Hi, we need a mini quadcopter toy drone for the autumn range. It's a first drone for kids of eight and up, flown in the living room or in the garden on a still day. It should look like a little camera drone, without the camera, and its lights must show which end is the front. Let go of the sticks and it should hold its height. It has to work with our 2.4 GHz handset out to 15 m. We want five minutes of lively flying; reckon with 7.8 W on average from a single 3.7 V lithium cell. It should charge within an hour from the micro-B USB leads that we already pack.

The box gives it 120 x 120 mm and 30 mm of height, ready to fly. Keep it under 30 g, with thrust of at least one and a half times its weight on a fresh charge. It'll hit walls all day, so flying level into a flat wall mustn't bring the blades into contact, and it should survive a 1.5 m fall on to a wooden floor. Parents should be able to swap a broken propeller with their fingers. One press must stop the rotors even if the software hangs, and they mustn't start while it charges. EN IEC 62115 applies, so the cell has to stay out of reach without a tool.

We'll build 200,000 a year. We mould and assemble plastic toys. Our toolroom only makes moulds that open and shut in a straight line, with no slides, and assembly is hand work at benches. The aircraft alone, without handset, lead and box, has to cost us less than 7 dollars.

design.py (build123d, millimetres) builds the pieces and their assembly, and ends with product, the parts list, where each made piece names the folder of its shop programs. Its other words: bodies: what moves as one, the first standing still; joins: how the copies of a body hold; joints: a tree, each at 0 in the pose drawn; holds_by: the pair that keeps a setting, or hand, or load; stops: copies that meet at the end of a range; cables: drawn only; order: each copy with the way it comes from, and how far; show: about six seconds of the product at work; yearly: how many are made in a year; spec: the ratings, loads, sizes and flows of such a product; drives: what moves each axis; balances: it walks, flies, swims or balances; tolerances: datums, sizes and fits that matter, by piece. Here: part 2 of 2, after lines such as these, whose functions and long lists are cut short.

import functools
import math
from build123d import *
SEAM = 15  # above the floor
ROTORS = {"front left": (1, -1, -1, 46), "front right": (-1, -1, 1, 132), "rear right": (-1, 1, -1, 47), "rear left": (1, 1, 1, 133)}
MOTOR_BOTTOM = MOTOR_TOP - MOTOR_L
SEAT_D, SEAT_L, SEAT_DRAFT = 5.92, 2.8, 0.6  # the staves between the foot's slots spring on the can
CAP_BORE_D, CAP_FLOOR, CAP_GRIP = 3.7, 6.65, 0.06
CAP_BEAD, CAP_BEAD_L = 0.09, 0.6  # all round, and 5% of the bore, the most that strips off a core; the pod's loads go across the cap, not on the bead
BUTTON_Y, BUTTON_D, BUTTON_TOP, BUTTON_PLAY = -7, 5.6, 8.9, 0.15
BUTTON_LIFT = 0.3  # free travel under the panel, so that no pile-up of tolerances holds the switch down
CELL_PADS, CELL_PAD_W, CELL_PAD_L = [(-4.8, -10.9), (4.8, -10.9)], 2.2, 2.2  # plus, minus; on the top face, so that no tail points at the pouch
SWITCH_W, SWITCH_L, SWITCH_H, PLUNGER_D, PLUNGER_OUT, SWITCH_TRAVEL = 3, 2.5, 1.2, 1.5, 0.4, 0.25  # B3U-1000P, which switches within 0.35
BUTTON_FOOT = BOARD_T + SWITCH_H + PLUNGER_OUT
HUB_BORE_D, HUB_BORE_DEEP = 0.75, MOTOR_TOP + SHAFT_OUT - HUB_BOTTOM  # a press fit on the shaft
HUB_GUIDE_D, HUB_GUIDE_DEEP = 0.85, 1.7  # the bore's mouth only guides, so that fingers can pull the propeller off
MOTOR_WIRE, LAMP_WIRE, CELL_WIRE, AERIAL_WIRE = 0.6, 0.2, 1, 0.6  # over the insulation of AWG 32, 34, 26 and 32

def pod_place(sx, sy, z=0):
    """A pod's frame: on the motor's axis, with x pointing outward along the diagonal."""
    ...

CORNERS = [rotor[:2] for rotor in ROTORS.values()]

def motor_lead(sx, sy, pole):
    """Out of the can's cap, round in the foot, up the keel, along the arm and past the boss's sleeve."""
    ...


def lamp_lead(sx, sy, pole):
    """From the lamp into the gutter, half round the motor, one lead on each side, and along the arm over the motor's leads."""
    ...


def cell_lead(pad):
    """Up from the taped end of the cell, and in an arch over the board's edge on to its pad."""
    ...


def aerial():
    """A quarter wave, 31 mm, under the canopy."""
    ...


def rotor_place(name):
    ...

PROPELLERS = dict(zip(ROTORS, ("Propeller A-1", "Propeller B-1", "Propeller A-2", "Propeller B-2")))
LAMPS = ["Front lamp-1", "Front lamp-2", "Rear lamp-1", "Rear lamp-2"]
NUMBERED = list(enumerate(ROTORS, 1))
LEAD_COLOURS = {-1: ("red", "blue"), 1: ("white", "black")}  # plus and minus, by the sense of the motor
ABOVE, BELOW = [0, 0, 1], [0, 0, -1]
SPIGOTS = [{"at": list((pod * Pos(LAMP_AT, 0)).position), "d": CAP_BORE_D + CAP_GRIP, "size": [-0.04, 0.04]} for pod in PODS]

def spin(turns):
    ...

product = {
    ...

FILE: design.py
    "joins": [
        *[[PROPELLERS[name], f"Motor shaft-{k}", "press"] for k, name in NUMBERED],
        *[[f"Motor can-{k}", shell, "press"] for k, _ in NUMBERED for shell in ("Lower shell-1", "Upper shell-1")],
        *[[f"Lamp cap-{k}", shell, "snap"] for k, _ in NUMBERED for shell in ("Lower shell-1", "Upper shell-1")],
        ["Cell pad-1", "Lower shell-1", "glue"], ["Cell-1", "Cell pad-1", "glue"], ["Insulator-1", "Cell-1", "glue"],  # pad and film are self-adhesive
        ["Cell protection-1", "Cell-1", "solder"],  # by its maker, who tapes it too
        *[[part, "Flight board-1", "solder"] for part in ("Power switch-1", "Charge socket-1", "Barometer-1")],
        ["Barometer foam-1", "Barometer-1", "glue"],  # one dot at the lid's far end, so that the port breathes through the foam
        *[[lamp, "Lower shell-1", "glue"] for lamp in LAMPS],
    ],
    "joints": [
        *[{"name": f"{name} rotor", "type": "hinge", "on": "frame", "moves": f"{name} rotor", "at": list(rotor_place(name).position), "axis": ABOVE} for name in ROTORS],
        {"name": "power button", "type": "slide", "on": "frame", "moves": "plunger", "at": [0, BUTTON_Y, SEAM + BUTTON_FOOT], "axis": BELOW,
         "range": [0, SWITCH_TRAVEL], "holds_by": ["Switch plunger-1", "Power switch-1"]},  # the switch's dome returns it
        # The button stands loose on the plunger, and it is the canopy that guides it
        {"name": "button play", "type": "slide", "on": "plunger", "moves": "button", "at": [0, BUTTON_Y, SEAM + BUTTON_TOP], "axis": ABOVE, "range": [0, BUTTON_LIFT]},
    ],
    "stops": [
        {"joint": "power button", "at": SWITCH_TRAVEL, "between": ["Switch plunger-1", "Power switch-1"]},
        {"joint": "button play", "at": 0, "between": ["Power button-1", "Switch plunger-1"]},
        {"joint": "button play", "at": BUTTON_LIFT, "between": ["Power button-1", "Upper shell-1"]},
    ],
    # Direct drive: 0.7 mN m an ampere. Hover takes 0.25 mN m at 24,500 rpm; full throttle 0.5 mN m and 0.8 A, and up to 36,000 rpm for 50 g of thrust in all.
    "drives": [{"joint": f"{name} rotor", "by": [f"Motor can-{k}", f"Motor shaft-{k}"], "rated": 0.0005, "peak": 0.0012, "speed": 216000} for k, name in NUMBERED],
    "balances": True,  # it flies
    # The steel for the hubs' bores, the motors' seats, the spigots and the lamp caps is trimmed after the first shots. A cap's bead then catches by 0.08 at least.
    "tolerances": {
        **{name: {"features": [{"at": [0, 0, (HUB_GUIDE_DEEP + HUB_BORE_DEEP) / 2], "d": HUB_BORE_D, "size": [-0.03, 0.03]}]} for name in ("Propeller A", "Propeller B")},
        "Lamp cap": {"features": [{"at": [0, 0, 2 * CAP_BEAD_L], "d": CAP_BORE_D, "size": [-0.04, 0.04]}]},
        "Lower shell": {"features": [{"at": list(pod_place(*corner, MOTOR_BOTTOM + 0.5).position), "d": SEAT_D, "size": [-0.04, 0.04]} for corner in CORNERS] + SPIGOTS},
        "Upper shell": {"features": SPIGOTS},
    },
    # Rails
    #   VBAT: the cell, 3.7 V, through its two leads to J1, with the shunt R27 in its minus: 1.4 A in hover, 3.2 A at full throttle, 4.5 A at most (25 C).
    #         The controller U1 reads the shunt through U7. It ramps the motors so that their sum stays under 4.5 A, and cuts them when a rotor is blocked.
    #   CHARGE: 5 V from the USB lead at the socket J2. The charger U6 gives the cell 0.26 A, for a charge of 40 minutes (1.4 C; high-rate cells take 2 C),
    #         and through Q7 lights the body's blue LED until it is full. The cell's thermistor acts on its own protection board.
    #   +2V8: regulator U5, 50 mA; it holds until the cell sags to 2.9 V. The power button SW1 starts it with 0.4 mA, and U1 holds it on or lets it go.
    # Stop: the button (through Q5) and the USB lead (through Q6) pull U1 into reset, whatever its program does; pull-downs then shut all four MOSFETs.
    # Loads
    #   Motors: 0.8 A each and 1.7 A at their peak, from VBAT through their leads at M1 to M4 and the MOSFETs Q1 to Q4.
    #   Pod lamps: 3 to 8 mA each, through their enamelled leads at D11 to D14: the white pair from VBAT into an output of U1, the red pair from another.
    #         Four more outputs light the body's chip LEDs.
    #   Motion sensor U2 and barometer U3 (I2C) and radio U4 (SPI) sit on the board, on +2V8; the aerial is soldered to J3.
    "cables": [
        *[{"d": MOTOR_WIRE, "finish": f"{colour} plastic", "through": motor_lead(sx, sy, pole)}
          for sx, sy, sense, _ in ROTORS.values() for pole, colour in zip((1, -1), LEAD_COLOURS[sense])],
        *[{"d": LAMP_WIRE, "finish": "copper", "through": lamp_lead(sx, sy, pole)} for sx, sy in CORNERS for pole in (1, -1)],
        *[{"d": CELL_WIRE, "finish": f"{colour} plastic", "through": cell_lead(pad)} for pad, colour in zip(CELL_PADS, ("red", "black"))],
        {"d": AERIAL_WIRE, "finish": "white plastic", "through": aerial()},
    ],
    # Lamps and motors are soldered to the board beforehand and hang on their leads until they are seated
    # The cell's leads are soldered on top of the seated board. All in the chassis is then fast, and it is turned over on to the canopy,
    # which lies on its back and holds the button, the nose and the guards by their weight.
    "order": [
        {"group": "battery", "steps": [
            {"put": ["Cell-1", "Cell protection-1"]},
            {"put": ["Insulator-1"], "from": ABOVE, "travel": 5}]},
        {"group": "board", "steps": [
            {"put": ["Flight board-1"]},
            {"put": ["Power switch-1", "Switch plunger-1"], "from": ABOVE, "travel": 5},
            {"put": ["Barometer-1"], "from": ABOVE, "travel": 5},
            {"put": ["Charge socket-1"], "from": BELOW, "travel": 5},
            {"put": ["Barometer foam-1"], "from": ABOVE, "travel": 5}]},
        {"group": "chassis", "steps": [
            {"put": ["Lower shell-1"]},
            {"put": ["Cell pad-1"], "from": ABOVE, "travel": 22},
            {"put": ["@battery"], "from": ABOVE, "travel": 22},
            {"put": ["@board"], "from": ABOVE, "travel": 16},
            {"put": ["Board screw-1", "Board screw-2"], "from": ABOVE, "travel": 16},
            *[{"put": [f"Motor can-{k}", f"Motor shaft-{k}"], "from": ABOVE, "travel": 16} for k, _ in NUMBERED],
            {"put": LAMPS, "from": ABOVE, "travel": 12}]},  # after the motors, round which their leads are laid
        {"put": ["Upper shell-1"]},
        {"put": ["Power button-1"], "from": BELOW, "travel": 14},
        {"put": ["Nose-1"], "from": BELOW, "travel": 12},
        {"put": [f"Guard-{k}" for k, _ in NUMBERED], "from": BELOW, "travel": 10},
        {"put": ["@chassis"], "from": BELOW, "travel": 20},
        {"put": [f"Shell screw-{k}" for k, _ in NUMBERED], "from": BELOW, "travel": 17},
        *[{"put": [f"Lamp cap-{k}"], "from": [sx, sy, 0], "travel": 5} for k, (sx, sy) in enumerate(CORNERS, 1)],
        {"put": list(PROPELLERS.values()), "from": ABOVE, "travel": 6},
    ],
    "show": [
        {"move": {"power button": SWITCH_TRAVEL}, "seconds": 0.4},
        {"move": {"power button": 0}, "light": True, "seconds": 0.4},
        {"move": spin(2), "seconds": 1.5},
        {"move": spin(14), "seconds": 3, "steady": True},
        {"move": spin(15), "seconds": 0.8},
    ],
    "spec": {"size": [105, 105, 26], "grams": 24, "volts": 3.7, "watts": 7.8, "run_hours": 0.083, "use": "toy"},
}
